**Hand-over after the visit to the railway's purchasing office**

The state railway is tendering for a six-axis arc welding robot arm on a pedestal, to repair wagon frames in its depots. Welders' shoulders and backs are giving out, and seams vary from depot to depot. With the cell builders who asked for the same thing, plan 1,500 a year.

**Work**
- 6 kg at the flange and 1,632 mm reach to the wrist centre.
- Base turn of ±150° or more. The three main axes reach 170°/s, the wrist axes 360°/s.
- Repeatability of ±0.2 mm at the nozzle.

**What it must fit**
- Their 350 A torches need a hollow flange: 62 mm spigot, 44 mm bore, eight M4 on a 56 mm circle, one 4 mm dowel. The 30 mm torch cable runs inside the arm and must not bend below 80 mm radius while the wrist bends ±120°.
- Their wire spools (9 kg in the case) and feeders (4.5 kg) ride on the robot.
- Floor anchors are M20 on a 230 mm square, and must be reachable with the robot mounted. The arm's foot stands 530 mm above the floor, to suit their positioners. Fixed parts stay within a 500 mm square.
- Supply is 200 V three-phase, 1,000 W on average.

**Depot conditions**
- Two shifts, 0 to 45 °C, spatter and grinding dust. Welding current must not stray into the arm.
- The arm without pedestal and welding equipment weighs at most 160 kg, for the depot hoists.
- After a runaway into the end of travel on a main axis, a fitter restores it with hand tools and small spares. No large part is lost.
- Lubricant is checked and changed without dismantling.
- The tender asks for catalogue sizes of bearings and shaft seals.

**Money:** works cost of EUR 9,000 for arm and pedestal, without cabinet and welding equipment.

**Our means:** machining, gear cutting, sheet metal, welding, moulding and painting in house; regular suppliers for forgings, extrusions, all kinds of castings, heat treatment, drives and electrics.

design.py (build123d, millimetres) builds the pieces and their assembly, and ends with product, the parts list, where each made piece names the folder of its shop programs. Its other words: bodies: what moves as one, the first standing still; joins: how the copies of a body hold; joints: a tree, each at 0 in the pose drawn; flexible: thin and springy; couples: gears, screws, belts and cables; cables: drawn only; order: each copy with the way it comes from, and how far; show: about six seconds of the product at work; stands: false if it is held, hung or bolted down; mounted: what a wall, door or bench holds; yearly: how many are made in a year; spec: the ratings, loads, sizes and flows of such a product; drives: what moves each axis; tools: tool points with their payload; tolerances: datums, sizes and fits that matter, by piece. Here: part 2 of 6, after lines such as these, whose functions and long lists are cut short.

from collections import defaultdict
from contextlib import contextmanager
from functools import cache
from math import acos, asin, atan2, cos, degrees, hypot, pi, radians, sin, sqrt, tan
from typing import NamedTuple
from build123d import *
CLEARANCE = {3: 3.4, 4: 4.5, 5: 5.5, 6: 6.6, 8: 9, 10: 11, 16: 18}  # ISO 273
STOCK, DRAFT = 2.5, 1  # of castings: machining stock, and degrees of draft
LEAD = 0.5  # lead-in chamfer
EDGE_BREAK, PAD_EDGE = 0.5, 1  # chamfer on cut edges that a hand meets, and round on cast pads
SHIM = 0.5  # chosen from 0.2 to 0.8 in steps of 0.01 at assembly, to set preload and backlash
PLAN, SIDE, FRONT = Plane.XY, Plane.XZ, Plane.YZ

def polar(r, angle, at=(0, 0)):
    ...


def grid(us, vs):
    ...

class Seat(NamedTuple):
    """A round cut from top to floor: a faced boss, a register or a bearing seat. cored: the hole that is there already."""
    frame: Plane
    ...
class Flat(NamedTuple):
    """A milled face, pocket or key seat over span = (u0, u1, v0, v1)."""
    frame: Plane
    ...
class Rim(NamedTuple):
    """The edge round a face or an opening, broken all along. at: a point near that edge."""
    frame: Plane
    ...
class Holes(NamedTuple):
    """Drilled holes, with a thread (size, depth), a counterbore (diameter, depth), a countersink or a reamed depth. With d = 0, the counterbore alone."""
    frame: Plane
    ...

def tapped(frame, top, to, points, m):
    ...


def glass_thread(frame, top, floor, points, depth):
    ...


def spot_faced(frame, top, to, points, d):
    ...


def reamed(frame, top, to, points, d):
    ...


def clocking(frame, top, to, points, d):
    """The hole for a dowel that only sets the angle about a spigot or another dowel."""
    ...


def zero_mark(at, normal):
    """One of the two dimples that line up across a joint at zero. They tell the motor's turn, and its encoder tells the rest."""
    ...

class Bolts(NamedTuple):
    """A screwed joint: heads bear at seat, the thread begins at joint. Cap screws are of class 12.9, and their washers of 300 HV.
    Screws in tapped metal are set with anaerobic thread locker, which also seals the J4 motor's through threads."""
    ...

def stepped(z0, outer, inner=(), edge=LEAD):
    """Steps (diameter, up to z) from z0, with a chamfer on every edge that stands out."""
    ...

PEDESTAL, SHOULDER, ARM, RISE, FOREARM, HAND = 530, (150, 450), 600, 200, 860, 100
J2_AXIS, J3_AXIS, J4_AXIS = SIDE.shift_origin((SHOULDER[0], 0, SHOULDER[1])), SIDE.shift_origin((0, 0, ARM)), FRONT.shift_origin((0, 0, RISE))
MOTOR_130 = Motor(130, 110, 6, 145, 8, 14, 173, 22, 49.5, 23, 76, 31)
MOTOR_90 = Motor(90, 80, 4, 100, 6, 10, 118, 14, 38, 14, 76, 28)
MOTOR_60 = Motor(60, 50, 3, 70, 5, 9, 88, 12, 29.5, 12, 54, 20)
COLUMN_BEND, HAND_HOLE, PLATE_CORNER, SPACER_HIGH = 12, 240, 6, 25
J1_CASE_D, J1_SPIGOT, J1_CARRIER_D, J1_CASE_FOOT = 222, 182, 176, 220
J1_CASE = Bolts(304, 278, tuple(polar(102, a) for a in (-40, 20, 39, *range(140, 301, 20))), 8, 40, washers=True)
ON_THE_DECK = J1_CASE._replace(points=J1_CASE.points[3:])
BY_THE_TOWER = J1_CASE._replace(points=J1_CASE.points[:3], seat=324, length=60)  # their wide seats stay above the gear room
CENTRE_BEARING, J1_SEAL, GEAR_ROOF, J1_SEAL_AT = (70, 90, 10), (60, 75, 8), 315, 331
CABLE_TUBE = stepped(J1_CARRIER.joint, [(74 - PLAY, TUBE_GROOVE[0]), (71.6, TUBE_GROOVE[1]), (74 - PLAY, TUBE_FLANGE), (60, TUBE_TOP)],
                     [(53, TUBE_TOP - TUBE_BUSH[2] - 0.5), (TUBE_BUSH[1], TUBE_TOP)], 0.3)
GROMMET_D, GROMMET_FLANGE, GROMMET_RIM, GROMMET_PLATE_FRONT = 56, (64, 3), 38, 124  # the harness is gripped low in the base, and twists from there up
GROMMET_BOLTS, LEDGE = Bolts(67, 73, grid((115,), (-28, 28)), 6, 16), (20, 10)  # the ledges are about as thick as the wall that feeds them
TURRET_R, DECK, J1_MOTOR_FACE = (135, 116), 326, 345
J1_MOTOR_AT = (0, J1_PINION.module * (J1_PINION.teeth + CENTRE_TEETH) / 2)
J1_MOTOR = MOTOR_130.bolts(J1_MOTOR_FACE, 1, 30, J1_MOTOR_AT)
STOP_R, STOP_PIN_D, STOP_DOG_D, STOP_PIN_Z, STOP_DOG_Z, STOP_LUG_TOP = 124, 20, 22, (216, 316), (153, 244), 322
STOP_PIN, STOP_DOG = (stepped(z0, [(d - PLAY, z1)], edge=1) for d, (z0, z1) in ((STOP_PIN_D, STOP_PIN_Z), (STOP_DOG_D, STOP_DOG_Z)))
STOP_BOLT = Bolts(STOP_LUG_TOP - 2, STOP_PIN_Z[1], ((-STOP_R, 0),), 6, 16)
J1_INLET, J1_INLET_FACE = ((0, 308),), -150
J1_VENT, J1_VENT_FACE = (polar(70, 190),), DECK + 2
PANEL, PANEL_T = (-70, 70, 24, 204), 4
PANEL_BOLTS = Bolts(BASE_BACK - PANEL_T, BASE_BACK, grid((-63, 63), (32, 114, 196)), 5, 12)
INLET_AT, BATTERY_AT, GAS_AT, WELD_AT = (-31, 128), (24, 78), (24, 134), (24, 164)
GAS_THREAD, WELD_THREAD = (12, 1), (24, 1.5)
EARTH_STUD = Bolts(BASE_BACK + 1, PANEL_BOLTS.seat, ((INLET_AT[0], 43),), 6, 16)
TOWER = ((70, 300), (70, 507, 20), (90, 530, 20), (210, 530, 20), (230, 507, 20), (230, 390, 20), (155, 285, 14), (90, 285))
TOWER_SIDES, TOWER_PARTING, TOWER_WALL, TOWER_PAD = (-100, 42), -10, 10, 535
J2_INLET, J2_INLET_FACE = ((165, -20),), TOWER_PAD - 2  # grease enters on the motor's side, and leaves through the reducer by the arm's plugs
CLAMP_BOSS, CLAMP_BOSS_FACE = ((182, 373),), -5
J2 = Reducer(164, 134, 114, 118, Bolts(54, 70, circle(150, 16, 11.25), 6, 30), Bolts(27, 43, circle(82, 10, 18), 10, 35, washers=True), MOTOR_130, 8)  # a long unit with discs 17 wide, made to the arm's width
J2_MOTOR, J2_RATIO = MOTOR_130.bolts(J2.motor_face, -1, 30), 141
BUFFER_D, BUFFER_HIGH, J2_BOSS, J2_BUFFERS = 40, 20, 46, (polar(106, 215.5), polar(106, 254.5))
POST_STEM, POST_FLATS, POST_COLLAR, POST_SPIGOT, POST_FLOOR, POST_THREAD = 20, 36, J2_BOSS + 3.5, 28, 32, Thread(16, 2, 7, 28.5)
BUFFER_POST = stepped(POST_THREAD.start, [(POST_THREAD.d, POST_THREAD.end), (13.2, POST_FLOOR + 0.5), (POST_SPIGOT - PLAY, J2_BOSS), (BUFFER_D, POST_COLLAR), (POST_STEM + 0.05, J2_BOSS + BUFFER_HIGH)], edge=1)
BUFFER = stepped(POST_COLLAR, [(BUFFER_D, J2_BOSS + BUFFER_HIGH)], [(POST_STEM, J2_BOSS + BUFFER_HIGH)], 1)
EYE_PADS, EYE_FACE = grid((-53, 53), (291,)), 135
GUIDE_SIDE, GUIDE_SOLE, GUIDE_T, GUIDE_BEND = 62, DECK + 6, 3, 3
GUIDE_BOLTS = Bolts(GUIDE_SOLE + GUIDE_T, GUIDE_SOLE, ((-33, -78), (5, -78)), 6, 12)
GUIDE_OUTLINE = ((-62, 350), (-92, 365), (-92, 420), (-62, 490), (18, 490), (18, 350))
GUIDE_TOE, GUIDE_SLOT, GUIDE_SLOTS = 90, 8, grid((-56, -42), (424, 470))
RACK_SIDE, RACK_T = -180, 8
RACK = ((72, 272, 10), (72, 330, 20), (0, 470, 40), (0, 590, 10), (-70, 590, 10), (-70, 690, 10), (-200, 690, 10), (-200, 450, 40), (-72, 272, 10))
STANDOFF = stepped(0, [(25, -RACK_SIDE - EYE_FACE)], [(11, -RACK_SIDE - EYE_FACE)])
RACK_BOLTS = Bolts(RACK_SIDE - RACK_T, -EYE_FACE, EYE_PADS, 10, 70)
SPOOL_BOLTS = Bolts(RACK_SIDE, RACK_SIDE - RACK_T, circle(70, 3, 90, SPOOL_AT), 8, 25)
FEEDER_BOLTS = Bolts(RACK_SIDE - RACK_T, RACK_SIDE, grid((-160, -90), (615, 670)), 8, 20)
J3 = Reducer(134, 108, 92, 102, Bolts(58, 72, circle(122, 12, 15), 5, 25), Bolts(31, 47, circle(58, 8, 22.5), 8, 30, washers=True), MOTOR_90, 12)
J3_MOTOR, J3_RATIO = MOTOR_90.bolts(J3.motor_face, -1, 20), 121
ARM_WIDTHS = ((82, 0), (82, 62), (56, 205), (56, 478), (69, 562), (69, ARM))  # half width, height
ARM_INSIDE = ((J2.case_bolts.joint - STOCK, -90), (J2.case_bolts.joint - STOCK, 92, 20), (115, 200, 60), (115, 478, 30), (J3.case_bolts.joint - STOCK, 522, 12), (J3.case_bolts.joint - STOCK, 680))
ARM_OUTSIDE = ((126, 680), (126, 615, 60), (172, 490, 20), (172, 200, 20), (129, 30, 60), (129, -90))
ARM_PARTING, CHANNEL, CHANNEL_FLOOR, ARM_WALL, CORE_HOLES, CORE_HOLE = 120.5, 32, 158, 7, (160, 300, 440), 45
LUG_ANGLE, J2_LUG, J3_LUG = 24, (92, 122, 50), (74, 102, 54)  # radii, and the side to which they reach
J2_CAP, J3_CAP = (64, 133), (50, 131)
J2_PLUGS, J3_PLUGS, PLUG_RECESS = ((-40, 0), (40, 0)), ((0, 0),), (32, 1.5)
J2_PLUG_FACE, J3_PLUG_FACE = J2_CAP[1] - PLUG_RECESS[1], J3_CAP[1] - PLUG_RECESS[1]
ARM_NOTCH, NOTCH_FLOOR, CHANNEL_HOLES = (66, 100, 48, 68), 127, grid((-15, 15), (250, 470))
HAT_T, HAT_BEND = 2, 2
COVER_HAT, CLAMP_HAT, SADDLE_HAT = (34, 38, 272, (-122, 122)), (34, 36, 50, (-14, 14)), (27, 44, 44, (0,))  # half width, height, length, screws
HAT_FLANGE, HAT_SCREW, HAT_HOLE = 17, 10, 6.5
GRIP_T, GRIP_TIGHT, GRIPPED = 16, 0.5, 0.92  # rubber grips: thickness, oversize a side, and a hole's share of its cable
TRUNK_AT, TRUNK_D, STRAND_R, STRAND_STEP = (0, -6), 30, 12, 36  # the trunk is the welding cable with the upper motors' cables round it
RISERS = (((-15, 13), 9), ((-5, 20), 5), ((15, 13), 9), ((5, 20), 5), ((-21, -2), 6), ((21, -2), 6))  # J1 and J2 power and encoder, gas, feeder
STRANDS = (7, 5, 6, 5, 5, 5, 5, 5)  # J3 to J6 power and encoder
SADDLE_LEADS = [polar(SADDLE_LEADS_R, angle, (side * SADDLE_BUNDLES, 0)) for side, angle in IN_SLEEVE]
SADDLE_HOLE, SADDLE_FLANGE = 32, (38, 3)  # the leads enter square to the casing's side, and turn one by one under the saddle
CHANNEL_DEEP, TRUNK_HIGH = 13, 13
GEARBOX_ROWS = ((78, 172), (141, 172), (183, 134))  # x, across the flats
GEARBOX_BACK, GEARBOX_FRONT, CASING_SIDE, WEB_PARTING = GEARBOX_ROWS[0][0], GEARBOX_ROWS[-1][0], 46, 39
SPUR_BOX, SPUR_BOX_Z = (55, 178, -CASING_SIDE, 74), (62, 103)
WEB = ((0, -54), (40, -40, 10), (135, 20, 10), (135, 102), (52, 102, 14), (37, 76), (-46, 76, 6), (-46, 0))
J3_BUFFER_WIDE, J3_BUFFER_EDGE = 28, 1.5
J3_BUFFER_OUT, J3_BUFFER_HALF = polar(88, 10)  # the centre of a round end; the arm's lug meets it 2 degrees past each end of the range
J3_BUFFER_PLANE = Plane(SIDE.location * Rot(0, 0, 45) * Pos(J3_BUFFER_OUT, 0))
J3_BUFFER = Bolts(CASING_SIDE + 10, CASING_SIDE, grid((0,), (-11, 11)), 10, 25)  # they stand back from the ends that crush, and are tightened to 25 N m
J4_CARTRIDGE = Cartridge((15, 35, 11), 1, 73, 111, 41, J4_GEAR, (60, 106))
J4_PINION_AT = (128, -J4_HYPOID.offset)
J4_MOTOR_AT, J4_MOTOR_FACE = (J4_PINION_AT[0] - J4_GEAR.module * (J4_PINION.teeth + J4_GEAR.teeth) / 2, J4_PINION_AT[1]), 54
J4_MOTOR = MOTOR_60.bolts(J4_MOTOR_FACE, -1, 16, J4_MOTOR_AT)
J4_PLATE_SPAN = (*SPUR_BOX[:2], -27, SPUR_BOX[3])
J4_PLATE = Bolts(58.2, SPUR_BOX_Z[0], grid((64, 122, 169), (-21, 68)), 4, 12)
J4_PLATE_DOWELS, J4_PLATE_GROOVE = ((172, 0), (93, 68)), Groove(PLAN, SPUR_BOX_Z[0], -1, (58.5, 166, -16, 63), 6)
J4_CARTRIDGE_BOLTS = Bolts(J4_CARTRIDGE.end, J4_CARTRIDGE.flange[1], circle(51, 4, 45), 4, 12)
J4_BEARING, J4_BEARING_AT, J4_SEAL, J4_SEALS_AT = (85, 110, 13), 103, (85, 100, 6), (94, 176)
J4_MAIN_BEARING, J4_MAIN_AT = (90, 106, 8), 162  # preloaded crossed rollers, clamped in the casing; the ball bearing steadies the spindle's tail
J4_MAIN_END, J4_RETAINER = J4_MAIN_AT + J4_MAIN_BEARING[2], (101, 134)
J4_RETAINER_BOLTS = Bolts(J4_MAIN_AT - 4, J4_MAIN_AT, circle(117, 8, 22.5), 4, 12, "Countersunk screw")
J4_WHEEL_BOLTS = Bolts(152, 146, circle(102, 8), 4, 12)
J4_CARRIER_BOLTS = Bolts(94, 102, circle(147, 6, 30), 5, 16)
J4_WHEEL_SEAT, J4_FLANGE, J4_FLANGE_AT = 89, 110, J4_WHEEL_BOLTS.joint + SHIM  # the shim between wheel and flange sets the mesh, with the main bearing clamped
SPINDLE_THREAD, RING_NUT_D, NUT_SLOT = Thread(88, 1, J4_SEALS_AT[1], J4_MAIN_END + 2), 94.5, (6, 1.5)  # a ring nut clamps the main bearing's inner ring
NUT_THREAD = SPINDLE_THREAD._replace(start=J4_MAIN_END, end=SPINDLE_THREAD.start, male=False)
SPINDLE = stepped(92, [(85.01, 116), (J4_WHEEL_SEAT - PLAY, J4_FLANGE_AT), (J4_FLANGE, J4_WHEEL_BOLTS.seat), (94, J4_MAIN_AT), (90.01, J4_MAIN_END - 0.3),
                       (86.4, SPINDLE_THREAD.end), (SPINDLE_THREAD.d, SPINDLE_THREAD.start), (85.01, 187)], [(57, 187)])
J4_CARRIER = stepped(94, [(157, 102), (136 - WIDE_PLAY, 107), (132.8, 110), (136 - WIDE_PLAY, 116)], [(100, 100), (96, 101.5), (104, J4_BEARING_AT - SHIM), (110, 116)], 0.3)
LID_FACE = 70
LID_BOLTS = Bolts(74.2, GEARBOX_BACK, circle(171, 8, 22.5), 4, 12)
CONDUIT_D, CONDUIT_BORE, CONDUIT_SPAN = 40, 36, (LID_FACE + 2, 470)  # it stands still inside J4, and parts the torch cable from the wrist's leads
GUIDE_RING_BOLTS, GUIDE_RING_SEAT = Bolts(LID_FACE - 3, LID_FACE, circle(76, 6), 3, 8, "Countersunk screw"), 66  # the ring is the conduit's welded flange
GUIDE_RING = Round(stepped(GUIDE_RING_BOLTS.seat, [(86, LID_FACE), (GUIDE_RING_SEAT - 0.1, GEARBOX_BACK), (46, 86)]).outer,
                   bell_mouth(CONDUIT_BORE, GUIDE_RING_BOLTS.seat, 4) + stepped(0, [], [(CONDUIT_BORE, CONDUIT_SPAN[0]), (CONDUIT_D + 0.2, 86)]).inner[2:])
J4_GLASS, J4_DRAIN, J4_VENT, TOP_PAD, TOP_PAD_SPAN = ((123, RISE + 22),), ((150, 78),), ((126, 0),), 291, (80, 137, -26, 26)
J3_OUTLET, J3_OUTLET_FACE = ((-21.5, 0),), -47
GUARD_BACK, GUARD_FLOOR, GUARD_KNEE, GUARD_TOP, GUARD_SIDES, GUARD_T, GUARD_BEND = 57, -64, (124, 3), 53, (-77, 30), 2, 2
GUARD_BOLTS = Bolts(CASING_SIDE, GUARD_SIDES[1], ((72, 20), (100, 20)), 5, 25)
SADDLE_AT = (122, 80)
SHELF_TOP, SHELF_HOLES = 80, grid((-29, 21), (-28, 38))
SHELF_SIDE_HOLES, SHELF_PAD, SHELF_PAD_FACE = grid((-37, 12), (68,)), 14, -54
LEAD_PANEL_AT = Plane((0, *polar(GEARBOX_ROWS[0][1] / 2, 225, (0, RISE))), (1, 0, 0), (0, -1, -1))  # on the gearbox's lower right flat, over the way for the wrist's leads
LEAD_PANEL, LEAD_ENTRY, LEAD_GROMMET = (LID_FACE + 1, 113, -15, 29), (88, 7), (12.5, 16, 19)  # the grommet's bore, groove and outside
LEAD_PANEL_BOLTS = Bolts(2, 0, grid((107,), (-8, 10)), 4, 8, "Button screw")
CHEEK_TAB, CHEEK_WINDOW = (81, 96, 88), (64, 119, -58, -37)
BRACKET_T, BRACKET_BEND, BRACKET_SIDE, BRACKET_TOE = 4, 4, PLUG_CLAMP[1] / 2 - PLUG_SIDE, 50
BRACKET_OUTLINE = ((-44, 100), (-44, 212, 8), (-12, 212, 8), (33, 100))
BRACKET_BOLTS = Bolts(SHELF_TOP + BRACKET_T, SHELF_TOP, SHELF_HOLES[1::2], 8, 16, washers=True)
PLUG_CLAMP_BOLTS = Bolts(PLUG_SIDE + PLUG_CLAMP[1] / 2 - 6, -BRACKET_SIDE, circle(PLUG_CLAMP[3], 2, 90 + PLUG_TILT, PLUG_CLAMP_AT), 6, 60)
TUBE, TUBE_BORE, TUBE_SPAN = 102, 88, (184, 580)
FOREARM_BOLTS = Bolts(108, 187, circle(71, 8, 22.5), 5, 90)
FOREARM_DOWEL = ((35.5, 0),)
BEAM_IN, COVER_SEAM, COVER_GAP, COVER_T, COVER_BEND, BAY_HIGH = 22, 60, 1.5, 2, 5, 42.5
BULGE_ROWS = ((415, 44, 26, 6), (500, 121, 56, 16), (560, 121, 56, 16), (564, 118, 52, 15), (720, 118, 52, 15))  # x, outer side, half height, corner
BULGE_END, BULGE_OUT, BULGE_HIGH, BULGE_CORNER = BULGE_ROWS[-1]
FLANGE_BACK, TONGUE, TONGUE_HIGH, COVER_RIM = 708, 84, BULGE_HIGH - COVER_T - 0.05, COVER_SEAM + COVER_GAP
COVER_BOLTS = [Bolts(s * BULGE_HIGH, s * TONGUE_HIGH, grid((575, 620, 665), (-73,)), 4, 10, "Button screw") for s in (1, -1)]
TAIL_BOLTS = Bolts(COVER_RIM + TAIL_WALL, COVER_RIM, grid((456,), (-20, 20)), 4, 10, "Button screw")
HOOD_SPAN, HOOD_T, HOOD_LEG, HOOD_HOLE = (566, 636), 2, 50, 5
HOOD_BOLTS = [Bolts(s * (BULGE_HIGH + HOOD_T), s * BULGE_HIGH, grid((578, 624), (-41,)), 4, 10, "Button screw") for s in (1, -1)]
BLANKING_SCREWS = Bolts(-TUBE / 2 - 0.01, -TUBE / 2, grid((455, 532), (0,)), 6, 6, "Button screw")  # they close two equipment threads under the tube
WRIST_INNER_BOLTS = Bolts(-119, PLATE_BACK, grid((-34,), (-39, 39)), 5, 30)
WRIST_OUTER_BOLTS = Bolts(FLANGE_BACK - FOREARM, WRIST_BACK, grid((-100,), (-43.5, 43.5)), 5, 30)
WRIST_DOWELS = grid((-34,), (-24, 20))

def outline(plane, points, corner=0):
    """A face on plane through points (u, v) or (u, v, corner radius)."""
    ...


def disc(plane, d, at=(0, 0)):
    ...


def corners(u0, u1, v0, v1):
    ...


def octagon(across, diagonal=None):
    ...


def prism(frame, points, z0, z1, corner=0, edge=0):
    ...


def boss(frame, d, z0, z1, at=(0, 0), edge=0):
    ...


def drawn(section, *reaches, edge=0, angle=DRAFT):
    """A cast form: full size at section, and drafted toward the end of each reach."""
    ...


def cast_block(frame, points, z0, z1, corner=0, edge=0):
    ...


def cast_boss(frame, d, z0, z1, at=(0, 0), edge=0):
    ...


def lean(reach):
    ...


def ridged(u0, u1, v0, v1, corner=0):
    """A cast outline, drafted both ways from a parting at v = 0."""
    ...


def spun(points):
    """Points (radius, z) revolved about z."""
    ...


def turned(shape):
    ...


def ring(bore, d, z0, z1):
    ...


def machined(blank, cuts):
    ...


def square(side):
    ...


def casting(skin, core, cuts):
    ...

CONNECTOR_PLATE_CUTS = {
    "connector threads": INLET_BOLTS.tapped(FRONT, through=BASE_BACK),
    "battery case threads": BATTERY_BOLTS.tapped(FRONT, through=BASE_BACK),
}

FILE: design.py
def connector_plate_blank():
    with BuildPart() as plate:
        with BuildSketch(FRONT.offset(PANEL_BOLTS.seat)):
            add(outline(PLAN, corners(*PANEL), 6))
            with Locations(INLET_AT):
                RectangleRounded(36, 112, 3, mode=Mode.SUBTRACT)
            with Locations(BATTERY_AT):
                RectangleRounded(60, 60, 12, mode=Mode.SUBTRACT)
            for at, d in ((WELD_AT, WELD_THREAD[0]), (GAS_AT, GAS_THREAD[0]), (EARTH_STUD.points[0], EARTH_STUD.m)):
                with Locations(at):
                    Circle(d / 2 + 0.3, mode=Mode.SUBTRACT)
            with Locations(*PANEL_BOLTS.points):
                Circle(CLEARANCE[5] / 2, mode=Mode.SUBTRACT)
        extrude(amount=PANEL_T)
    return plate.part


def make_connector_plate():
    return machined(connector_plate_blank(), CONNECTOR_PLATE_CUTS)


def make_cable_tube():
    return machined(turned(CABLE_TUBE), {})


STOP_PIN_CUTS = {"end thread": STOP_BOLT._replace(points=((0, 0),)).tapped()}


def make_stop_pin():
    return machined(turned(STOP_PIN), STOP_PIN_CUTS)


def make_stop_dog():
    return machined(turned(STOP_DOG), {})


def grip(section, cables):
    """A rubber block that is squeezed round its cables (place, diameter)."""
    with BuildPart() as block:
        with BuildSketch():
            add(section)
            for at, d in cables:
                with Locations(at):
                    Circle(GRIPPED * d / 2, mode=Mode.SUBTRACT)
        extrude(amount=GRIP_T)
    return block.part


def grommet(d, flange, cables):
    """A round grip, with a flange (diameter, thickness) at its top."""
    with BuildPart() as part:
        add(grip(disc(PLAN, d + 2 * GRIP_TIGHT), cables))
        add(ring(d, flange[0], GRIP_T - flange[1], GRIP_T))
    return part.part


def make_base_grommet():
    return grommet(GROMMET_D, GROMMET_FLANGE, [(TRUNK_AT, TRUNK_D), *RISERS])


def make_grommet_plate():
    with BuildPart() as plate:
        with BuildSketch(PLAN.offset(GROMMET_BOLTS.seat)):
            Circle(GROMMET_RIM)
            Rectangle(GROMMET_PLATE_FRONT, 2 * GROMMET_RIM, align=(Align.MIN, Align.CENTER))
            fillet(vertices().group_by(Axis.X)[-1], PLATE_CORNER)
            Circle(GROMMET_D / 2, mode=Mode.SUBTRACT)
            with Locations(*GROMMET_BOLTS.points):
                Circle(CLEARANCE[GROMMET_BOLTS.m] / 2, mode=Mode.SUBTRACT)
        extrude(amount=GROMMET_BOLTS.joint - GROMMET_BOLTS.seat)
    return plate.part


# ================================================================ turret
@cache
def turret_skin():
    """Parted at the sole. The tower draws sideways, from two cores."""
    sole, w, pad = J1_CASE.joint - STOCK, TOWER_WALL, MOTOR_130.side / 2 + 1
    motor_pad = corners(-pad, pad, J1_MOTOR_AT[1] - pad, J1_MOTOR_AT[1] + pad)
    with BuildPart() as skin:
        add(drawn(outline(SIDE.offset(TOWER_PARTING), TOWER, 8), *(side - TOWER_PARTING for side in TOWER_SIDES), edge=4))
        add([prism(PLAN, ((62, 0), (114, 104), (62, 104)), DECK, 540), prism(PLAN, corners(66, 96, 27, 70), DECK, 540)], mode=Mode.SUBTRACT)  # room for the J1 motor
        add([cast_boss(J2_AXIS, BUFFER_D + 4, root, J2_BOSS + STOCK, at) for at, root in zip(J2_BUFFERS, (TOWER_PARTING + 2, 30))])
        pocket = ((70 + w, DECK - 2), (70 + w, 519), (230 - w, 519), (230 - w, 393), (171, DECK - 2))
        add(cast_block(SIDE, pocket, TOWER_SIDES[0] - 1, J2.motor_face - STOCK, 16, 2), mode=Mode.SUBTRACT)  # the J2 motor lies half sunk in the tower
        add([cast_block(PLAN, corners(148, 204, -30, 60), 524, TOWER_PAD, 6, 2), cast_boss(SIDE, 20, 12, CLAMP_BOSS_FACE, CLAMP_BOSS[0], 2)])
        add(cast_block(SIDE, ((42, DECK - 5), (42, 400, 20), (74, 490), (90, 490), (90, DECK - 5)), 26, TOWER_SIDES[1]))
        add(cast_boss(J2_AXIS, J2.carrier + 16, 30, J2_BOSS + STOCK))
        rim = ((TURRET_R[0], sole), (TURRET_R[0] - lean(294 - sole), 294, 10), (TURRET_R[1], DECK, 6))
        revolve(outline(SIDE, ((0, sole), *rim, (50, DECK, 3), (46, J1_MOTOR_FACE + STOCK), (0, J1_MOTOR_FACE + STOCK))), Axis.Z)
        loft([outline(PLAN.offset(284), corners(-26, 26, 90, 141), 22), outline(PLAN.offset(DECK - 4), corners(-34, 34, 90, 168), 22)], ruled=True)
        add(cast_block(PLAN, motor_pad, DECK - 6, J1_MOTOR_FACE + STOCK, 12))
        add(cast_block(PLAN, corners(-147, -110, -26, 26), sole, STOP_LUG_TOP, 10, PAD_EDGE))  # stop lug
        add([cast_boss(PLAN, 16, DECK - 1, GUIDE_SOLE, at) for at in GUIDE_BOLTS.points] + [cast_boss(PLAN, 16, DECK - 1, J1_VENT_FACE + STOCK, J1_VENT[0])])
        for x, z in EYE_PADS:
            bar = prism(SIDE, ((x - 17, sole), (x + 17, sole), (x + 16, z + 17, 6), (x - 16, z + 17, 6)), -150, 150)
            add(bar & cast_block(PLAN, square(2 * (EYE_FACE + STOCK)), sole, DECK))
    return skin.part


@cache
def turret_core():
    with BuildPart() as core:
        add(boss(PLAN, 173, J1_CASE.joint - 20, GEAR_ROOF - STOCK, edge=4))
        add([boss(PLAN, 58, 300, 360), boss(PLAN, 44, 289, 360, J1_MOTOR_AT)])
        add(boss(J2_AXIS, 95, -10, J2.carrier_bolts.seat - STOCK, edge=4))
        add(boss(J2_AXIS, 40, 0, 65))
    return core.part


def carrier_cuts(frame, unit, face, bore):
    """Both sides of the wall between a reducer's carrier and its motor."""
    motor, bolts = unit.motor, unit.carrier_bolts
    half = motor.side / 2 + 1
    return {
        "reducer boss": Seat(frame, face + STOCK, face, unit.carrier + 24, cored=bore - 6),
        "reducer register": Seat(frame, face, bolts.joint, unit.carrier, cored=bore - 6, lead=1),
        "input bore": Seat(frame, bolts.joint, bolts.seat - 4, bore, cored=bore - 6),
        "carrier dowel hole": reamed(frame, bolts.joint, bolts.joint - 9, unit.dowel, 6),
        "motor face": Flat(frame, unit.motor_face - STOCK - 1, unit.motor_face, (-half, half, -half, half), 0.11 * motor.side + 1),
        "motor register": Seat(frame, unit.motor_face, unit.motor_face + motor.pilot + 1, motor.spigot, cored=motor.spigot - 15, lead=LEAD),
        "screw room": Seat(frame, unit.motor_face + motor.pilot + 1, bolts.seat, motor.spigot - 4, cored=bore - 6),
        "carrier screw holes": bolts.clear(frame),
    }


TURRET_CUTS = {
    "sole": Seat(PLAN, J1_CASE.joint - STOCK, J1_CASE.joint, 316, cored=173),
    "J1 register": Seat(PLAN, J1_CASE.joint, J1_CASE.joint + 6.5, J1_SPIGOT, cored=173, lead=1),
    "gear room": Seat(PLAN, J1_CASE.joint + 6.5, GEAR_ROOF, 178, cored=58),
    "centre bearing seat": Seat(PLAN, GEAR_ROOF, GEAR_ROOF + 10.3, CENTRE_BEARING[1], cored=58, lead=LEAD),
    "bearing relief": Seat(PLAN, GEAR_ROOF + 10.3, GEAR_ROOF + 12, 84, cored=58),
    "J1 motor face": Flat(PLAN, J1_MOTOR_FACE + STOCK, J1_MOTOR_FACE, (-67, 67, 38, 180), 14),
    "seal boss": Seat(PLAN, J1_MOTOR_FACE + STOCK, J1_MOTOR_FACE, J1_SEAL[1] + 6, cored=58),
    "seal seat": Seat(PLAN, J1_MOTOR_FACE, J1_SEAL_AT, J1_SEAL[1], cored=58, lead=LEAD),
    "tube bore": Seat(PLAN, J1_SEAL_AT, GEAR_ROOF + 11, 64, cored=58),
    "J1 motor register": Seat(PLAN, J1_MOTOR_FACE, J1_MOTOR_FACE - 7, MOTOR_130.spigot, J1_MOTOR_AT, lead=LEAD),
    "pinion room": Seat(PLAN, J1_MOTOR_FACE - 7, 286, 50, J1_MOTOR_AT),
    "J1 motor threads": J1_MOTOR.tapped(),
    "J1 screw holes": ON_THE_DECK.from_joint(),
    "J1 screw holes by the tower": BY_THE_TOWER.from_joint(),
    "J1 screw seats": ON_THE_DECK.spot_faces(DECK + 1, 17),
    "J1 screw seats by the tower": BY_THE_TOWER.spot_faces(531, 24),
    "guide threads": GUIDE_BOLTS.tapped(),
    "grease inlet face": spot_faced(SIDE, J1_INLET_FACE - 17, J1_INLET_FACE, J1_INLET, 16),
    "grease inlet": tapped(SIDE, J1_INLET_FACE, J1_INLET_FACE + 23.5, J1_INLET, 8),
    "vent face": spot_faced(PLAN, J1_VENT_FACE + STOCK, J1_VENT_FACE, J1_VENT, 20),
    "vent": tapped(PLAN, J1_VENT_FACE, GEAR_ROOF - 2.7, J1_VENT, 8),
    "stop socket": Seat(PLAN, J1_CASE.joint, STOP_PIN_Z[1], STOP_PIN_D, (-STOP_R, 0), lead=1),
    "stop screw hole": STOP_BOLT.clear(),
    "stop screw seat": STOP_BOLT.spot_faces(DECK, 17),
    "J2 grease inlet face": spot_faced(PLAN, TOWER_PAD, J2_INLET_FACE, J2_INLET, 16),
    "J2 grease inlet": tapped(PLAN, J2_INLET_FACE, J2_INLET_FACE - 12, J2_INLET, 8)._replace(floor=SHOULDER[1] + 48),
    "clamp thread": tapped(SIDE, CLAMP_BOSS_FACE, CLAMP_BOSS_FACE + 12, CLAMP_BOSS, 6),
    "J2 zero mark": zero_mark((SHOULDER[0], -35, 530), (0, 0, 1)),
    "equipment threads": tapped(PLAN, TOWER_PAD, TOWER_PAD - 20, grid((160, 192), (15, 45)), 8),
    **carrier_cuts(J2_AXIS, J2, J2_BOSS, 46),
    **{f"buffer face {k}": Seat(J2_AXIS, J2_BOSS + STOCK, J2_BOSS, BUFFER_D + 8, at) for k, at in enumerate(J2_BUFFERS, 1)},
    **{f"post seat {k}": Seat(J2_AXIS, J2_BOSS, POST_FLOOR, POST_SPIGOT, at, lead=LEAD) for k, at in enumerate(J2_BUFFERS, 1)},
    "post threads": tapped(J2_AXIS, POST_FLOOR, POST_THREAD.start - 3 * POST_THREAD.pitch, J2_BUFFERS, POST_THREAD.d),
    "J2 motor threads": J2_MOTOR.tapped(J2_AXIS),
    **{f"{name} eyebolt pads": Flat(SIDE, s * (EYE_FACE + STOCK), s * EYE_FACE, (x - 18, x + 18, 264, 311)) for name, s, x in (("right rear", 1, -53), ("right front", 1, 53), ("left rear", -1, -53), ("left front", -1, 53))},
    "right eyebolt threads": tapped(SIDE, EYE_FACE, EYE_FACE - 20, EYE_PADS, 10),
    "left eyebolt threads": RACK_BOLTS.tapped(SIDE),
    "sole edge": Rim(PLAN, J1_CASE.joint, 1, (TURRET_R[0], 0)),
    "reducer boss edge": Rim(J2_AXIS, J2_BOSS, -1, (0, J2.flange / 2)),
    **{f"buffer boss edge {k}": Rim(J2_AXIS, J2_BOSS, -1, polar(BUFFER_D / 2, 270, at)) for k, at in enumerate(J2_BUFFERS, 1)},
    **{f"eyebolt pad edge {k}": Rim(SIDE, s * EYE_FACE, -s, (x, J1_CASE.joint)) for k, (s, (x, _)) in enumerate(grid((1, -1), EYE_PADS), 1)},
}


def make_turret():
    return casting(turret_skin(), turret_core(), TURRET_CUTS)


BUFFER_POST_CUTS = {f"spanner flat {k}": Flat(PLAN, POST_COLLAR, J2_BOSS - 0.5, (-15, 15, *sorted((s * POST_FLATS / 2, s * (POST_FLATS / 2 + 14)))), 5.5) for k, s in enumerate((1, -1), 1)}


def make_buffer_post():
    return machined(turned(BUFFER_POST), BUFFER_POST_CUTS)


def make_buffer():
    return machined(turned(BUFFER), {})


def make_harness_guide():
    t, r, y, z = GUIDE_T, GUIDE_BEND, -GUIDE_SIDE, GUIDE_SOLE
    (x0, knee), (x1, _) = GUIDE_OUTLINE[0], GUIDE_OUTLINE[-1]
    with BuildPart() as guide:
        add(prism(FRONT, ((-GUIDE_TOE, z), (y + t, z, r + t), (y + t, knee), (y, knee), (y, z + t, r), (-GUIDE_TOE, z + t)), x0, x1))
        add(prism(SIDE, GUIDE_OUTLINE, GUIDE_SIDE - t, GUIDE_SIDE))
        add([boss(SIDE, GUIDE_SLOT, 0, 70, at) for at in GUIDE_SLOTS], mode=Mode.SUBTRACT)  # for cable ties
        add([boss(PLAN, CLEARANCE[6], z - 1, z + 5, at) for at in GUIDE_BOLTS.points], mode=Mode.SUBTRACT)
    return guide.part


def make_spool_rack():
    with BuildPart() as rack:
        with BuildSketch():
            add(outline(PLAN, RACK))
            for bolts in (RACK_BOLTS, SPOOL_BOLTS, FEEDER_BOLTS):
                with Locations(*bolts.points):
                    Circle(CLEARANCE[bolts.m] / 2, mode=Mode.SUBTRACT)
            with Locations(*J1_INLET):
                Circle(13, mode=Mode.SUBTRACT)  # for the grease gun
        extrude(amount=RACK_T)
    return rack.part


def make_standoff():
    return machined(turned(STANDOFF), {})


# ================================================================ lower arm
def edgewise(points):
    """Points (to the right, height) as seen from behind."""
    return [(-p[0], *p[1:]) for p in points]


def lug(frame, sizes, middle):
    r0, r1, side = sizes
    with BuildPart() as part:
        with BuildSketch(frame.offset(side), mode=Mode.PRIVATE) as sector:
            Circle(r1)
            Circle(r0, mode=Mode.SUBTRACT)
            Polygon((0, 0), polar(2 * r1, middle - LUG_ANGLE), polar(2 * r1, middle + LUG_ANGLE), align=None, mode=Mode.INTERSECT)
            fillet(sector.vertices(), 7)
        add(drawn(sector.sketch.face(), ARM_PARTING - side, angle=-DRAFT))
        fillet(part.faces().sort_by(Axis.Y)[-1].edges(), 3)
    return part.part


@cache
def lower_arm_skin():
    low, high = ARM_WIDTHS[0][0], ARM_WIDTHS[-1][0]
    with BuildPart() as channel:  # the harness lies between two ribs
        flare = [(60, 20), (60, 70, 30), (CHANNEL, 128, 30), (CHANNEL, 548, 20), (47, 580, 20), (47, 620)]
        add(cast_block(SIDE, flare + edgewise(flare[::-1]), 180, ARM_PARTING))
        add(prism(FRONT, edgewise(((130, 10), (130, 80, 40), (CHANNEL_FLOOR, 200, 40), (CHANNEL_FLOOR, 494, 40), (127, 569, 30), (127, 630), (185, 630), (185, 10))), -70, 70), mode=Mode.INTERSECT)
        fillet([edge for edge in sharp_edges(channel.part) if edge.center().Y > -170 and 22 < edge.center().Z < 618], 4)
    with BuildPart() as skin:
        with BuildSketch(SIDE.offset(ARM_PARTING), mode=Mode.PRIVATE) as side:
            with BuildLine():
                for s in (1, -1):
                    FilletPolyline([(s * w, z) for w, z in ARM_WIDTHS], radius=120)
                ThreePointArc((-low, 0), (0, -low), (low, 0))
                ThreePointArc((-high, ARM), (0, ARM + high), (high, ARM))
            make_face()
        add(drawn(side.sketch.face(), 70, -70))
        add(prism(FRONT, edgewise(ARM_INSIDE + ARM_OUTSIDE), -100, 100), mode=Mode.INTERSECT)
        fillet(sharp_edges(skin.part), 5)
        add(channel.part, mode=Mode.SUBTRACT)
        add([cast_boss(SIDE, 2 * J2_CAP[0], ARM_PARTING, J2_CAP[1], edge=3), cast_boss(J3_AXIS, 2 * J3_CAP[0], ARM_PARTING, J3_CAP[1], edge=3)])
        add([lug(SIDE, J2_LUG, 90), lug(J3_AXIS, J3_LUG, -90)])
        for frame, face, plugs in ((SIDE, J2_PLUG_FACE, J2_PLUGS), (J3_AXIS, J3_PLUG_FACE, J3_PLUGS)):
            add([cast_boss(frame, PLUG_RECESS[0], face + 5, face, at) for at in plugs], mode=Mode.SUBTRACT)
        add([cast_block(SIDE, notch, 160, NOTCH_FLOOR, 8) for notch in (corners(*ARM_NOTCH), edgewise(corners(*ARM_NOTCH)))], mode=Mode.SUBTRACT)
        add([cast_boss(frame, unit.spigot - 2 * STOCK, 66, unit.end + 2 - STOCK, edge=4) for frame, unit in ((SIDE, J2), (J3_AXIS, J3))], mode=Mode.SUBTRACT)
    return skin.part


def sharp_edges(shape):
    beside = defaultdict(list)
    for face in shape.faces():
        for edge in face.edges():
            beside[edge].append(face.normal_at(edge @ 0.5))
    return [edge for edge, normals in beside.items() if normals[0].get_angle(normals[-1]) > 20]


def lower_arm_prints():
    return [cast_boss(SIDE, CORE_HOLE, 128, 70, (0, z)) for z in CORE_HOLES]


@cache
def lower_arm_core():
    inside, outside, half = ARM_INSIDE[2][0] + ARM_WALL, CHANNEL_FLOOR - ARM_WALL, ARM_WIDTHS[2][0] - ARM_WALL - 1
    with BuildPart() as core:
        add(prism(FRONT, edgewise(((82, 100), (inside, 197, 40), (inside, 482), (104, 515), (104, 528), (130, 528), (outside, 482), (outside, 200, 40), (126, 100))), -half, half, 6, 5))
        add(lower_arm_prints())
    return core.part


def on_arm(z):
    """The place of a harness cover or clamp on the arm's ribs: x across, y along the arm, z away from it."""
    (s1, z1, *_), (s0, z0, *_) = next(pair for pair in zip(ARM_OUTSIDE, ARM_OUTSIDE[1:]) if pair[1][1] <= z)
    return Plane((0, -s0 - (s1 - s0) * (z - z0) / (z1 - z0), z), (1, 0, 0), (0, z0 - z1, s0 - s1))


def hat_bolts(hat):
    return Bolts(HAT_T, 0, grid((-hat[0] - HAT_SCREW, hat[0] + HAT_SCREW), hat[3]), 5, 12)


def case_cuts(name, frame, unit):
    face = unit.case_bolts.joint
    return {
        f"{name} face": Seat(frame, face - STOCK, face, unit.flange + 8, cored=unit.spigot - 6),
        f"{name} register": Seat(frame, face, unit.end + 2, unit.spigot, lead=1),
        f"{name} threads": unit.case_bolts.tapped(frame),
    }


COVER_AT, CLAMPS_AT = on_arm(345), (on_arm(166), on_arm(522))
LOWER_ARM_CUTS = {
    **case_cuts("J2", SIDE, J2), **case_cuts("J3", J3_AXIS, J3),
    "J2 grease ports": tapped(SIDE, J2_PLUG_FACE, J2.end - 1, J2_PLUGS, 8),
    "J3 grease port": tapped(J3_AXIS, J3_PLUG_FACE, J3.end - 1, J3_PLUGS, 8),
    "channel threads": tapped(SIDE, CHANNEL_FLOOR, CHANNEL_FLOOR - ARM_WALL - 3, CHANNEL_HOLES, 6),
    "J2 zero mark": zero_mark((0, -J2_LUG[2], J2_LUG[0] + 6), (0, 1, 0)),
    "J3 zero mark": zero_mark((0, -J3_LUG[2], ARM - J3_LUG[0] - 6), (0, 1, 0)),
    "cover threads": hat_bolts(COVER_HAT).tapped(COVER_AT),
    **{f"clamp threads {k}": hat_bolts(CLAMP_HAT).tapped(at) for k, at in enumerate(CLAMPS_AT, 1)},
}


def make_lower_arm():
    return casting(lower_arm_skin(), lower_arm_core(), LOWER_ARM_CUTS)


def hat_section(hat):
    (w, h, length, _), t, r = hat, HAT_T, HAT_BEND
    outer = [(w + HAT_FLANGE, t), (w, t, r), (w, h, r + t)]
    inner = [(w + HAT_FLANGE, 0), (w - t, 0, r + t), (w - t, h - t, r)]
    with BuildPart() as part:
        add(prism(SIDE, outer + edgewise(outer[::-1] + inner) + inner[::-1], -length / 2, length / 2))
        with Locations(*hat_bolts(hat).points):
            Cylinder(HAT_HOLE / 2, 4 * t, mode=Mode.SUBTRACT)
    return part.part


def make_harness_cover():
    return hat_section(COVER_HAT)


def make_harness_clamp():
    return hat_section(CLAMP_HAT)


def make_harness_saddle():
    with BuildPart() as saddle:
        add(hat_section(SADDLE_HAT))
        add(boss(PLAN, SADDLE_HOLE, 0, SADDLE_HAT[1]), mode=Mode.SUBTRACT)
    return saddle.part


def liner_outline(hat, under=0):
    w, h = hat[0] - HAT_T + GRIP_TIGHT, hat[1] - HAT_T + GRIP_TIGHT
    return corners(-w, w, -under - GRIP_TIGHT, h)


def make_clamp_liner():
    return grip(outline(PLAN, liner_outline(CLAMP_HAT, CHANNEL_DEEP), 4), [((0, TRUNK_HIGH), TRUNK_D)])


def make_saddle_liner():
    return grommet(SADDLE_HOLE, SADDLE_FLANGE, zip(SADDLE_LEADS, STRANDS))


# ================================================================ elbow casing
def gearbox_section(x, across):
    """An octagon whose top and bottom rise to the parting."""
    points = [(*p, 10) for p in octagon(across)]
    ridge = across / 2 + 1.2 * lean(points[2][0])
    return outline(J4_AXIS.offset(x), [*points[:3], (0, ridge), *points[3:7], (0, -ridge), points[7]])

@cache
def elbow_casing_skin():
    """Parted upright, through the J4 axis."""
    (back, wide), (crease, _), (front, narrow) = GEARBOX_ROWS
    with BuildPart() as skin:
        loft([gearbox_section(x, across) for x, across in ((back - STOCK, wide), (crease, wide), (front + STOCK, narrow - 2))], ruled=True)
        for span, z0, z1, corner in ((TOP_PAD_SPAN, 280, TOP_PAD + STOCK, 5), (SPUR_BOX, SPUR_BOX_Z[0] - STOCK, SPUR_BOX_Z[1], 10)):
            add(prism(PLAN, ridged(*span, corner), z0, z1 + 0.1, edge=2) & drawn(outline(SIDE, corners(0, 200, 0, z1)), 90, -90))
        add([cast_block(SIDE, corners(81, 101, RISE - 33, RISE + 33), s * 80, s * 90, 5, 1.5) for s in (1, -1)])  # equipment pads
        add(cast_boss(SIDE, 34, -70, -88 - STOCK, J4_GLASS[0]))
        add(prism(PLAN, ridged(88, 162, -CASING_SIDE, 60, 12), 95, 160))  # neck
        add(drawn(outline(SIDE.offset(WEB_PARTING), WEB), CASING_SIDE - WEB_PARTING, GUARD_SIDES[1] - WEB_PARTING, edge=PAD_EDGE))
        add(drawn(disc(SIDE.offset(WEB_PARTING), J3.carrier + 18), 50 + STOCK - WEB_PARTING, GUARD_SIDES[1] - WEB_PARTING, edge=PAD_EDGE))
        add(cast_block(SIDE, square(MOTOR_90.side + 1), 34, J3.motor_face - STOCK, 12))
        add(prism(PLAN, ridged(-45.5, 60, -WEB_PARTING, 52, 8), 60, 76, edge=PAD_EDGE))  # shelf over the J3 motor
        add(cast_block(SIDE, corners(-40, 48, 40, 62), 34, 20))
        add(cast_boss(FRONT, 15, -40, J3_OUTLET_FACE - STOCK, J3_OUTLET[0]))
        add([cast_boss(PLAN, 19, 70, SHELF_TOP, at, PAD_EDGE) for at in SHELF_HOLES])
        add([Pos(x, 0, z) * cast_block(SIDE, square(SHELF_PAD), -40, SHELF_PAD_FACE, 3, PAD_EDGE) for x, z in SHELF_SIDE_HOLES])
    return skin.part


@cache
def elbow_casing_core():
    with BuildPart() as core:
        add(J4_AXIS * turned(stepped(60, [(153, 102 - STOCK), (131, J4_MAIN_AT - STOCK), (90, 205)], edge=2)))
        add(prism(PLAN, corners(67, 162, -12, 58), 40, 92, 18, 4))
        add(boss(PLAN, 26, 80, 165, J4_PINION_AT))
        add(prism(PLAN, corners(120, 150, -30, 0), 80, 150, 8))  # oil way
        add(prism(SIDE, corners(60, 98, 131, 158), 30, 100, 5))  # way for the wrist cables
        add(boss(SIDE, 65, -10, J3.carrier_bolts.seat - STOCK, edge=4))
        add(boss(SIDE, 26, 0, 70))
    return core.part


SADDLE_PLANE = Plane((SADDLE_AT[0], -CASING_SIDE, SADDLE_AT[1]), (0, 0, 1), (0, -1, 0))
J4_PINION_AXIS = Plane((*J4_PINION_AT, RISE), (1, 0, 0), (0, 0, -1))
ELBOW_CASING_CUTS = {
    "lid face": Seat(J4_AXIS, GEARBOX_BACK - STOCK, GEARBOX_BACK, 188, cored=153),
    "cable chamber": Seat(J4_AXIS, GEARBOX_BACK, J4_CARRIER_BOLTS.joint, 158, cored=131),
    "wheel room": Seat(J4_AXIS, J4_CARRIER_BOLTS.joint, J4_MAIN_AT, 136, cored=90, lead=LEAD),
    "bearing seat": Seat(J4_AXIS, J4_MAIN_AT, J4_MAIN_END + SHIM, J4_MAIN_BEARING[1], cored=90, lead=LEAD),
    "bearing relief": Seat(J4_AXIS, J4_MAIN_END + SHIM, J4_MAIN_END + 1.5, J4_RETAINER[0], cored=90),
    "retainer threads": J4_RETAINER_BOLTS.tapped(J4_AXIS),
    "carrier threads": J4_CARRIER_BOLTS.tapped(J4_AXIS),
    "lid threads": LID_BOLTS.tapped(J4_AXIS),
    "front face": Seat(J4_AXIS, GEARBOX_FRONT + STOCK, GEARBOX_FRONT, 150, cored=90),
    "seal seat": Seat(J4_AXIS, GEARBOX_FRONT, J4_SEALS_AT[1], J4_SEAL[1], cored=90, lead=LEAD),
    "spindle bore": Seat(J4_AXIS, J4_SEALS_AT[1], 171, 96, cored=90),
    "motor plate face": Flat(PLAN, SPUR_BOX_Z[0] - STOCK, SPUR_BOX_Z[0], (50, 190, -29, 86)),
    "cartridge face": Seat(J4_PINION_AXIS, RISE - SPUR_BOX_Z[0], J4_CARTRIDGE_BOLTS.joint, J4_CARTRIDGE.flange[0] + 1, cored=26),
    "cartridge bore": Seat(J4_PINION_AXIS, J4_CARTRIDGE_BOLTS.joint, J4_CARTRIDGE.start - 1, J4_CARTRIDGE.d, cored=26, lead=LEAD),
    "cartridge threads": J4_CARTRIDGE_BOLTS.tapped(J4_PINION_AXIS),
    "motor plate threads": J4_PLATE.tapped(),
    "motor plate dowel holes": reamed(PLAN, SPUR_BOX_Z[0], SPUR_BOX_Z[0] + 12.3, J4_PLATE_DOWELS, 6),
    **carrier_cuts(SIDE, J3, 50, 32),
    "J3 motor threads": J3_MOTOR.tapped(SIDE),
    "buffer thread": J3_BUFFER.tapped(J3_BUFFER_PLANE, through=GUARD_SIDES[1]),
    "guard screw holes": GUARD_BOLTS.clear(SIDE),
    "saddle threads": hat_bolts(SADDLE_HAT).tapped(SADDLE_PLANE),
    "sight glass face": Seat(SIDE, -88 - STOCK, -88, 40, J4_GLASS[0]),
    "sight glass boss edge": Rim(SIDE, -88, 1, polar(20, 0, J4_GLASS[0])),
    "sight glass thread": glass_thread(SIDE, -88, -56, J4_GLASS, 12),
    "drain thread": tapped(SIDE, -SPUR_BOX[3], -52, J4_DRAIN, 8),
    "top pad": Flat(PLAN, TOP_PAD + STOCK, TOP_PAD, (70, 147, -36, 36)),
    "top pad edge": Rim(PLAN, TOP_PAD, -1, TOP_PAD_SPAN[::2]),
    "vent thread": tapped(PLAN, TOP_PAD, TOP_PAD - 26, J4_VENT, 8),
    "grease outlet face": spot_faced(FRONT, J3_OUTLET_FACE - STOCK, J3_OUTLET_FACE, J3_OUTLET, 16),
    "grease outlet": tapped(FRONT, J3_OUTLET_FACE, J3_OUTLET_FACE + 12, J3_OUTLET, 8),
    "shelf threads": BRACKET_BOLTS._replace(points=SHELF_HOLES).tapped(),
    "left shelf threads": tapped(SIDE, SHELF_PAD_FACE, SHELF_PAD_FACE + 8, SHELF_SIDE_HOLES, 5),
    "right shelf threads": tapped(SIDE, CASING_SIDE, CASING_SIDE - 8, SHELF_SIDE_HOLES, 5),
    "lead panel threads": LEAD_PANEL_BOLTS.tapped(LEAD_PANEL_AT),
    "box side thread": tapped(SIDE, -SPUR_BOX[3], 8 - SPUR_BOX[3], ((68, 78),), 5),
    "J3 zero mark": zero_mark((0, -42, -J3.carrier / 2 - 9), (0, 0, -1)),
    "J4 zero mark": zero_mark((GEARBOX_FRONT, 0, RISE + 56), (1, 0, 0)),
    "top pad threads": tapped(PLAN, TOP_PAD, TOP_PAD - 10, grid((126,), (-15, 15)), 6),
    **{f"{name} pad threads": tapped(SIDE, s * 90, s * 83, grid((91,), (RISE - 24, RISE + 24)), 5) for name, s in (("right", 1), ("left", -1))},
}


def make_elbow_casing():
    return casting(elbow_casing_skin(), elbow_casing_core(), ELBOW_CASING_CUTS)


ELBOW_BUFFER_CUTS = {"screw holes": J3_BUFFER.clear(top=CASING_SIDE + BUFFER_HIGH)}


def make_elbow_buffer():
    with BuildPart() as block:
        with BuildSketch(PLAN.offset(CASING_SIDE)):
            SlotCenterPoint((0, 0), (0, J3_BUFFER_HALF), J3_BUFFER_WIDE)
        extrude(amount=BUFFER_HIGH)
        chamfer(block.faces().sort_by(Axis.Z)[-1].edges(), J3_BUFFER_EDGE)
    return machined(block.part, ELBOW_BUFFER_CUTS)


GEARBOX_LID_CUTS = {"ring seat": Seat(PLAN, LID_FACE, GEARBOX_BACK + 0.5, GUIDE_RING_SEAT, cored=62, lead=LEAD), "screw holes": LID_BOLTS.clear(top=LID_FACE),
                    "ring threads": GUIDE_RING_BOLTS.tapped(through=GEARBOX_BACK)}
GUIDE_RING_CUTS = {"screw holes": GUIDE_RING_BOLTS.clear()}


def gearbox_lid_blank():
    with BuildPart() as lid:
        add(prism(PLAN, octagon(GEARBOX_ROWS[0][1]), LID_FACE, GEARBOX_BACK, 10))
        add(boss(PLAN, 62, 0, 100), mode=Mode.SUBTRACT)
    return lid.part


def make_gearbox_lid():
    return machined(gearbox_lid_blank(), GEARBOX_LID_CUTS)


def make_guide_ring():
    return machined(turned(GUIDE_RING), GUIDE_RING_CUTS)


def make_conduit():
    return machined(ring(CONDUIT_BORE, CONDUIT_D, *CONDUIT_SPAN), {})


def make_lead_panel():
    with BuildPart() as panel:
        with BuildSketch():
            add(outline(PLAN, corners(*LEAD_PANEL), 4))
            with Locations(LEAD_ENTRY):
                Circle(LEAD_GROMMET[1] / 2, mode=Mode.SUBTRACT)
            with Locations(*LEAD_PANEL_BOLTS.points):
                Circle(HOOD_HOLE / 2, mode=Mode.SUBTRACT)
        extrude(amount=LEAD_PANEL_BOLTS.seat)
    return panel.part


def make_plug_bracket():
    t, r, y, z = BRACKET_T, BRACKET_BEND, BRACKET_SIDE, SHELF_TOP
    (x0, knee), (x1, _) = BRACKET_OUTLINE[0], BRACKET_OUTLINE[-1]
    with BuildPart() as bracket:
        add(prism(FRONT, ((BRACKET_TOE, z), (y, z, r + t), (y, knee), (y + t, knee), (y + t, z + t, r), (BRACKET_TOE, z + t)), x0, x1))
        add(prism(SIDE, BRACKET_OUTLINE, -y - t, -y))
        add([boss(PLAN, CLEARANCE[8], z - 1, z + 5, at) for at in BRACKET_BOLTS.points], mode=Mode.SUBTRACT)
    return machined(bracket.part, PLUG_BRACKET_CUTS)


PLUG_BRACKET_CUTS = {"clamp threads": PLUG_CLAMP_BOLTS.tapped(SIDE, through=-BRACKET_SIDE - BRACKET_T)}


J4_MOTOR_PLATE_CUTS = {
    "motor register": Seat(PLAN, SPUR_BOX_Z[0], J4_MOTOR_FACE - 0.5, MOTOR_60.spigot, J4_MOTOR_AT, cored=46, lead=0.3),
    "O-ring groove": J4_PLATE_GROOVE,
    "motor threads": J4_MOTOR.tapped(through=SPUR_BOX_Z[0]),
    "screw holes": J4_PLATE.clear(top=J4_MOTOR_FACE),
    "dowel hole": reamed(PLAN, SPUR_BOX_Z[0], SPUR_BOX_Z[0] - 4.5, J4_PLATE_DOWELS[1:], 6),
    "second dowel hole": clocking(PLAN, SPUR_BOX_Z[0], SPUR_BOX_Z[0] - 4.5, J4_PLATE_DOWELS[:1], 6),
}


def j4_motor_plate_blank():
    with BuildPart() as plate:
        add(prism(PLAN, corners(*J4_PLATE_SPAN), J4_MOTOR_FACE, SPUR_BOX_Z[0], 10))
        add(boss(PLAN, 46, 0, 100, J4_MOTOR_AT), mode=Mode.SUBTRACT)
    return plate.part


def make_j4_motor_plate():
    return machined(j4_motor_plate_blank(), J4_MOTOR_PLATE_CUTS)


GUARD_RELIEF, GUARD_CABLE_WAY = GUARD_BEND + 2 * GUARD_T, (40, 104, -52, -11)


def right_cheek():
    """Its edge stands 0.5 behind the front wall, with a relief where the bends meet."""
    (x, z), low = GUARD_KNEE, GUARD_FLOOR + GUARD_BEND + GUARD_T
    front, knee = x - GUARD_T - 0.5, z + 2
    return ((GUARD_BACK, low), (x - GUARD_RELIEF, low), (x - GUARD_RELIEF, low + GUARD_T), (front, low + GUARD_RELIEF), (front, knee), (front + GUARD_TOP - knee, GUARD_TOP, 2), (GUARD_BACK, GUARD_TOP, 2))


def make_j4_motor_guard():
    (x, z), t, r, floor, (right, left) = GUARD_KNEE, GUARD_T, GUARD_BEND, GUARD_FLOOR, (-side for side in GUARD_SIDES[::-1])
    lip, low = (x + GUARD_TOP - t - z, GUARD_TOP - t), floor + r + t
    with BuildPart() as guard:
        add(prism(SIDE, ((GUARD_BACK, floor), (x, floor, r + t), (x, z, r), lip, polar(t, 135, lip), (x - t, z + t * tan(pi / 8), r + t), (x - t, floor + t, r), (GUARD_BACK, floor + t)),
                  t - left, -right - r - t))
        add(prism(FRONT, ((right, low + 1), (right, floor, r + t), (0, floor), (0, floor + t), (right + t, floor + t, r), (right + t, low + 1)), GUARD_BACK, x - GUARD_RELIEF))
        add(prism(SIDE, right_cheek(), -right - t, -right))
        add(prism(SIDE, corners(*GUARD_CABLE_WAY), 0, 45, 6), mode=Mode.SUBTRACT)
        add([boss(SIDE, CLEARANCE[GUARD_BOLTS.m], 0, 45, at) for at in GUARD_BOLTS.points], mode=Mode.SUBTRACT)
    return guard.part


def make_guard_cheek():
    """The guard's left side is welded on: the brake has no room for a second high leg."""
    x, z = GUARD_KNEE
    (back, front, top), sides = CHEEK_TAB, (GUARD_SIDES[0], GUARD_SIDES[0] + GUARD_T)
    with BuildPart() as cheek:
        add(prism(SIDE, ((GUARD_BACK, GUARD_FLOOR), (x, GUARD_FLOOR, GUARD_BEND + GUARD_T), (x, z), (x + GUARD_TOP - z, GUARD_TOP, 1),
                         (front, GUARD_TOP, 1), (front, top, 5), (back, top, 5), (back, GUARD_TOP, 1), (GUARD_BACK, GUARD_TOP, 2)), *sides))
        add(prism(SIDE, corners(*CHEEK_WINDOW), *sides, 3), mode=Mode.SUBTRACT)
    return cheek.part


J4_SPINDLE_CUTS = {
    "forearm screw holes, rear half": FOREARM_BOLTS.clear(top=92, to=144.3),
    "forearm screw holes, front half": Holes(PLAN, FOREARM_BOLTS.joint, 144.3, FOREARM_BOLTS.points, CLEARANCE[5]),
    "wheel screw holes": J4_WHEEL_BOLTS.clear(),
    "dowel hole": reamed(PLAN, FOREARM_BOLTS.joint, FOREARM_BOLTS.joint - 9, FOREARM_DOWEL, 6),
}
J4_BEARING_CARRIER_CUTS = {"screw holes": J4_CARRIER_BOLTS.clear()}
J4_RETAINER_CUTS = {"screw holes": J4_RETAINER_BOLTS.clear()}


def j4_retainer_blank():
    return ring(*J4_RETAINER, J4_RETAINER_BOLTS.seat, J4_MAIN_AT)


def make_j4_retainer():
    return machined(j4_retainer_blank(), J4_RETAINER_CUTS)


def make_j4_spindle():
    return machined(turned(SPINDLE), J4_SPINDLE_CUTS)


def make_j4_wheel_shim():
    return machined(ring(J4_WHEEL_SEAT + 1, J4_FLANGE, J4_WHEEL_BOLTS.joint, J4_FLANGE_AT), {"screw holes": J4_WHEEL_BOLTS.clear()})


def ring_nut_blank(bore):
    (d, _, z0, z1, _), edge = NUT_THREAD, 0.3
    mouth, sunk = d / 2 + edge, (d - bore) / 2 + edge
    return stepped(z0, [(RING_NUT_D, z1)], edge=edge)._replace(inner=((mouth, z0), (bore / 2, z0 + sunk), (bore / 2, z1 - sunk), (mouth, z1)))


J4_RING_NUT_CUTS = {f"spanner slot {k + 1}": Flat(PLAN.rotated((0, 0, 90 * k)), NUT_THREAD.end, NUT_THREAD.end - NUT_SLOT[1], (NUT_THREAD.d / 2 - 5, RING_NUT_D / 2 + 4, -NUT_SLOT[0] / 2, NUT_SLOT[0] / 2), 2)
                    for k in range(4)}


def make_j4_ring_nut():
    return machined(turned(ring_nut_blank(NUT_THREAD.d)), J4_RING_NUT_CUTS)


def make_j4_bearing_carrier():
    return machined(turned(J4_CARRIER), J4_BEARING_CARRIER_CUTS)


# ================================================================ forearm
def beam_section(x, inner, outer, half, corner, radius=6, slope=0, parted=False):
    """The side beam: flat toward the torch cable, with two bevelled corners outside. With a slope, top and bottom lean in from the covers' rim;
    if it is parted, the sides lean in from the middle."""
    root, high = (half - (side - COVER_RIM) * tan(radians(slope)) for side in (inner, outer - corner))
    upper = [(inner + parted * lean(root), root), (outer - corner, high), (outer - parted * lean(high - corner), high - corner)]
    points = [(inner, 0, 0)] * parted + upper + [(outer, 0, 0)] * parted + [(u, -v) for u, v in upper[::-1]]
    return outline(FRONT.offset(x), edgewise(points), radius)


def bulge(rows, wall=0, **shape):
    with BuildPart() as part:
        loft([beam_section(x + 0.4 * wall, BEAM_IN, outer - wall, half - wall, corner - (2 - sqrt(2)) * wall, COVER_BEND + COVER_T - wall, **shape) for x, outer, half, corner in rows], ruled=True)
    return part.part


@cache
def forearm_skin():
    with BuildPart() as skin:
        add(bulge([*BULGE_ROWS[:-1], (BULGE_END + STOCK, *BULGE_ROWS[-1][1:])], parted=True))
        add(prism(SIDE, corners(400, FLANGE_BACK, -60, 60), COVER_SEAM, 130), mode=Mode.SUBTRACT)
        add(prism(PLAN, corners(502, 680, -TONGUE, -40), -BULGE_HIGH, BULGE_HIGH, 8))  # tongues under the covers
        add([boss(SIDE, 14, COVER_SEAM - 5, COVER_RIM + STOCK, at) for at in TAIL_BOLTS.points])
        add(boss(FRONT, TUBE, TUBE_SPAN[0] - STOCK, TUBE_SPAN[1], edge=2))
    return skin.part


@cache
def forearm_core():
    with BuildPart() as core:
        add(FRONT * spun(((0, 160), (26, 160), (26, 206), (TUBE_BORE / 2, 216), (TUBE_BORE / 2, 600), (0, 600))))
        add(prism(SIDE, corners(540, 610, -50, 50), BEAM_IN, 60), mode=Mode.SUBTRACT)  # the beam's wall beside the torch cable's mouth
        add(prism(SIDE, corners(482, FLANGE_BACK, -BAY_HIGH, BAY_HIGH), BEAM_IN + 7, 125, 5, 2))  # motor bay
        add(prism(FRONT, corners(-94.5, -48, -42, 42), 690, BULGE_END + 20, 4))
    return core.part


WRIST_PLANE = FRONT.offset(FOREARM)
FOREARM_CUTS = {
    "root face": Seat(FRONT, TUBE_SPAN[0] - STOCK, TUBE_SPAN[0], TUBE + 6, cored=52),
    "spindle register": Seat(FRONT, TUBE_SPAN[0], FOREARM_BOLTS.joint, 85.04, cored=52, lead=LEAD),
    "cable bore": Seat(FRONT, FOREARM_BOLTS.joint, 212, 57, cored=52),
    "root threads": FOREARM_BOLTS.tapped(FRONT),
    "root dowel hole": reamed(FRONT, FOREARM_BOLTS.joint, FOREARM_BOLTS.joint + 9, FOREARM_DOWEL, 6),
    "wrist face": Flat(FRONT, BULGE_END + STOCK, BULGE_END, (-128, -10, -66, 66)),
    "wrist face edge": Rim(FRONT, BULGE_END, -1, (-BULGE_OUT, 0)),
    "wrist threads": WRIST_INNER_BOLTS.tapped(WRIST_PLANE),
    "wrist screw holes": Holes(FRONT, BULGE_END, FLANGE_BACK - 1, WRIST_OUTER_BOLTS.points, CLEARANCE[5]),
    "wrist dowel hole": reamed(FRONT, BULGE_END, BULGE_END - 8, WRIST_DOWELS[1:], 5),
    "second wrist dowel hole": clocking(FRONT, BULGE_END, BULGE_END - 8, WRIST_DOWELS[:1], 5),
    "upper tongue": Flat(SIDE, TONGUE + 1, COVER_SEAM, (485, 700, TONGUE_HIGH, 76)),
    "lower tongue": Flat(SIDE, TONGUE + 1, COVER_SEAM, (485, 700, -76, -TONGUE_HIGH)),
    "tail cover seats": spot_faced(SIDE, COVER_RIM + STOCK, COVER_RIM, TAIL_BOLTS.points, 17),
    "tail cover threads": TAIL_BOLTS.tapped(SIDE),
    "equipment threads": tapped(PLAN, BLANKING_SCREWS.seat, 3 - TUBE_BORE / 2, BLANKING_SCREWS.points, BLANKING_SCREWS.m),
    "J4 zero mark": zero_mark((TUBE_SPAN[0] + 5, 0, TUBE / 2), (0, 0, 1)),
    **{f"{name} cover threads": b.tapped(through=b.way * BAY_HIGH) for name, b in zip(("upper", "lower"), COVER_BOLTS)},
    **{f"{name} hood threads": b.tapped(through=b.way * BAY_HIGH) for name, b in zip(("upper", "lower"), HOOD_BOLTS)},
}


def make_forearm():
    return casting(forearm_skin(), forearm_core(), FOREARM_CUTS)
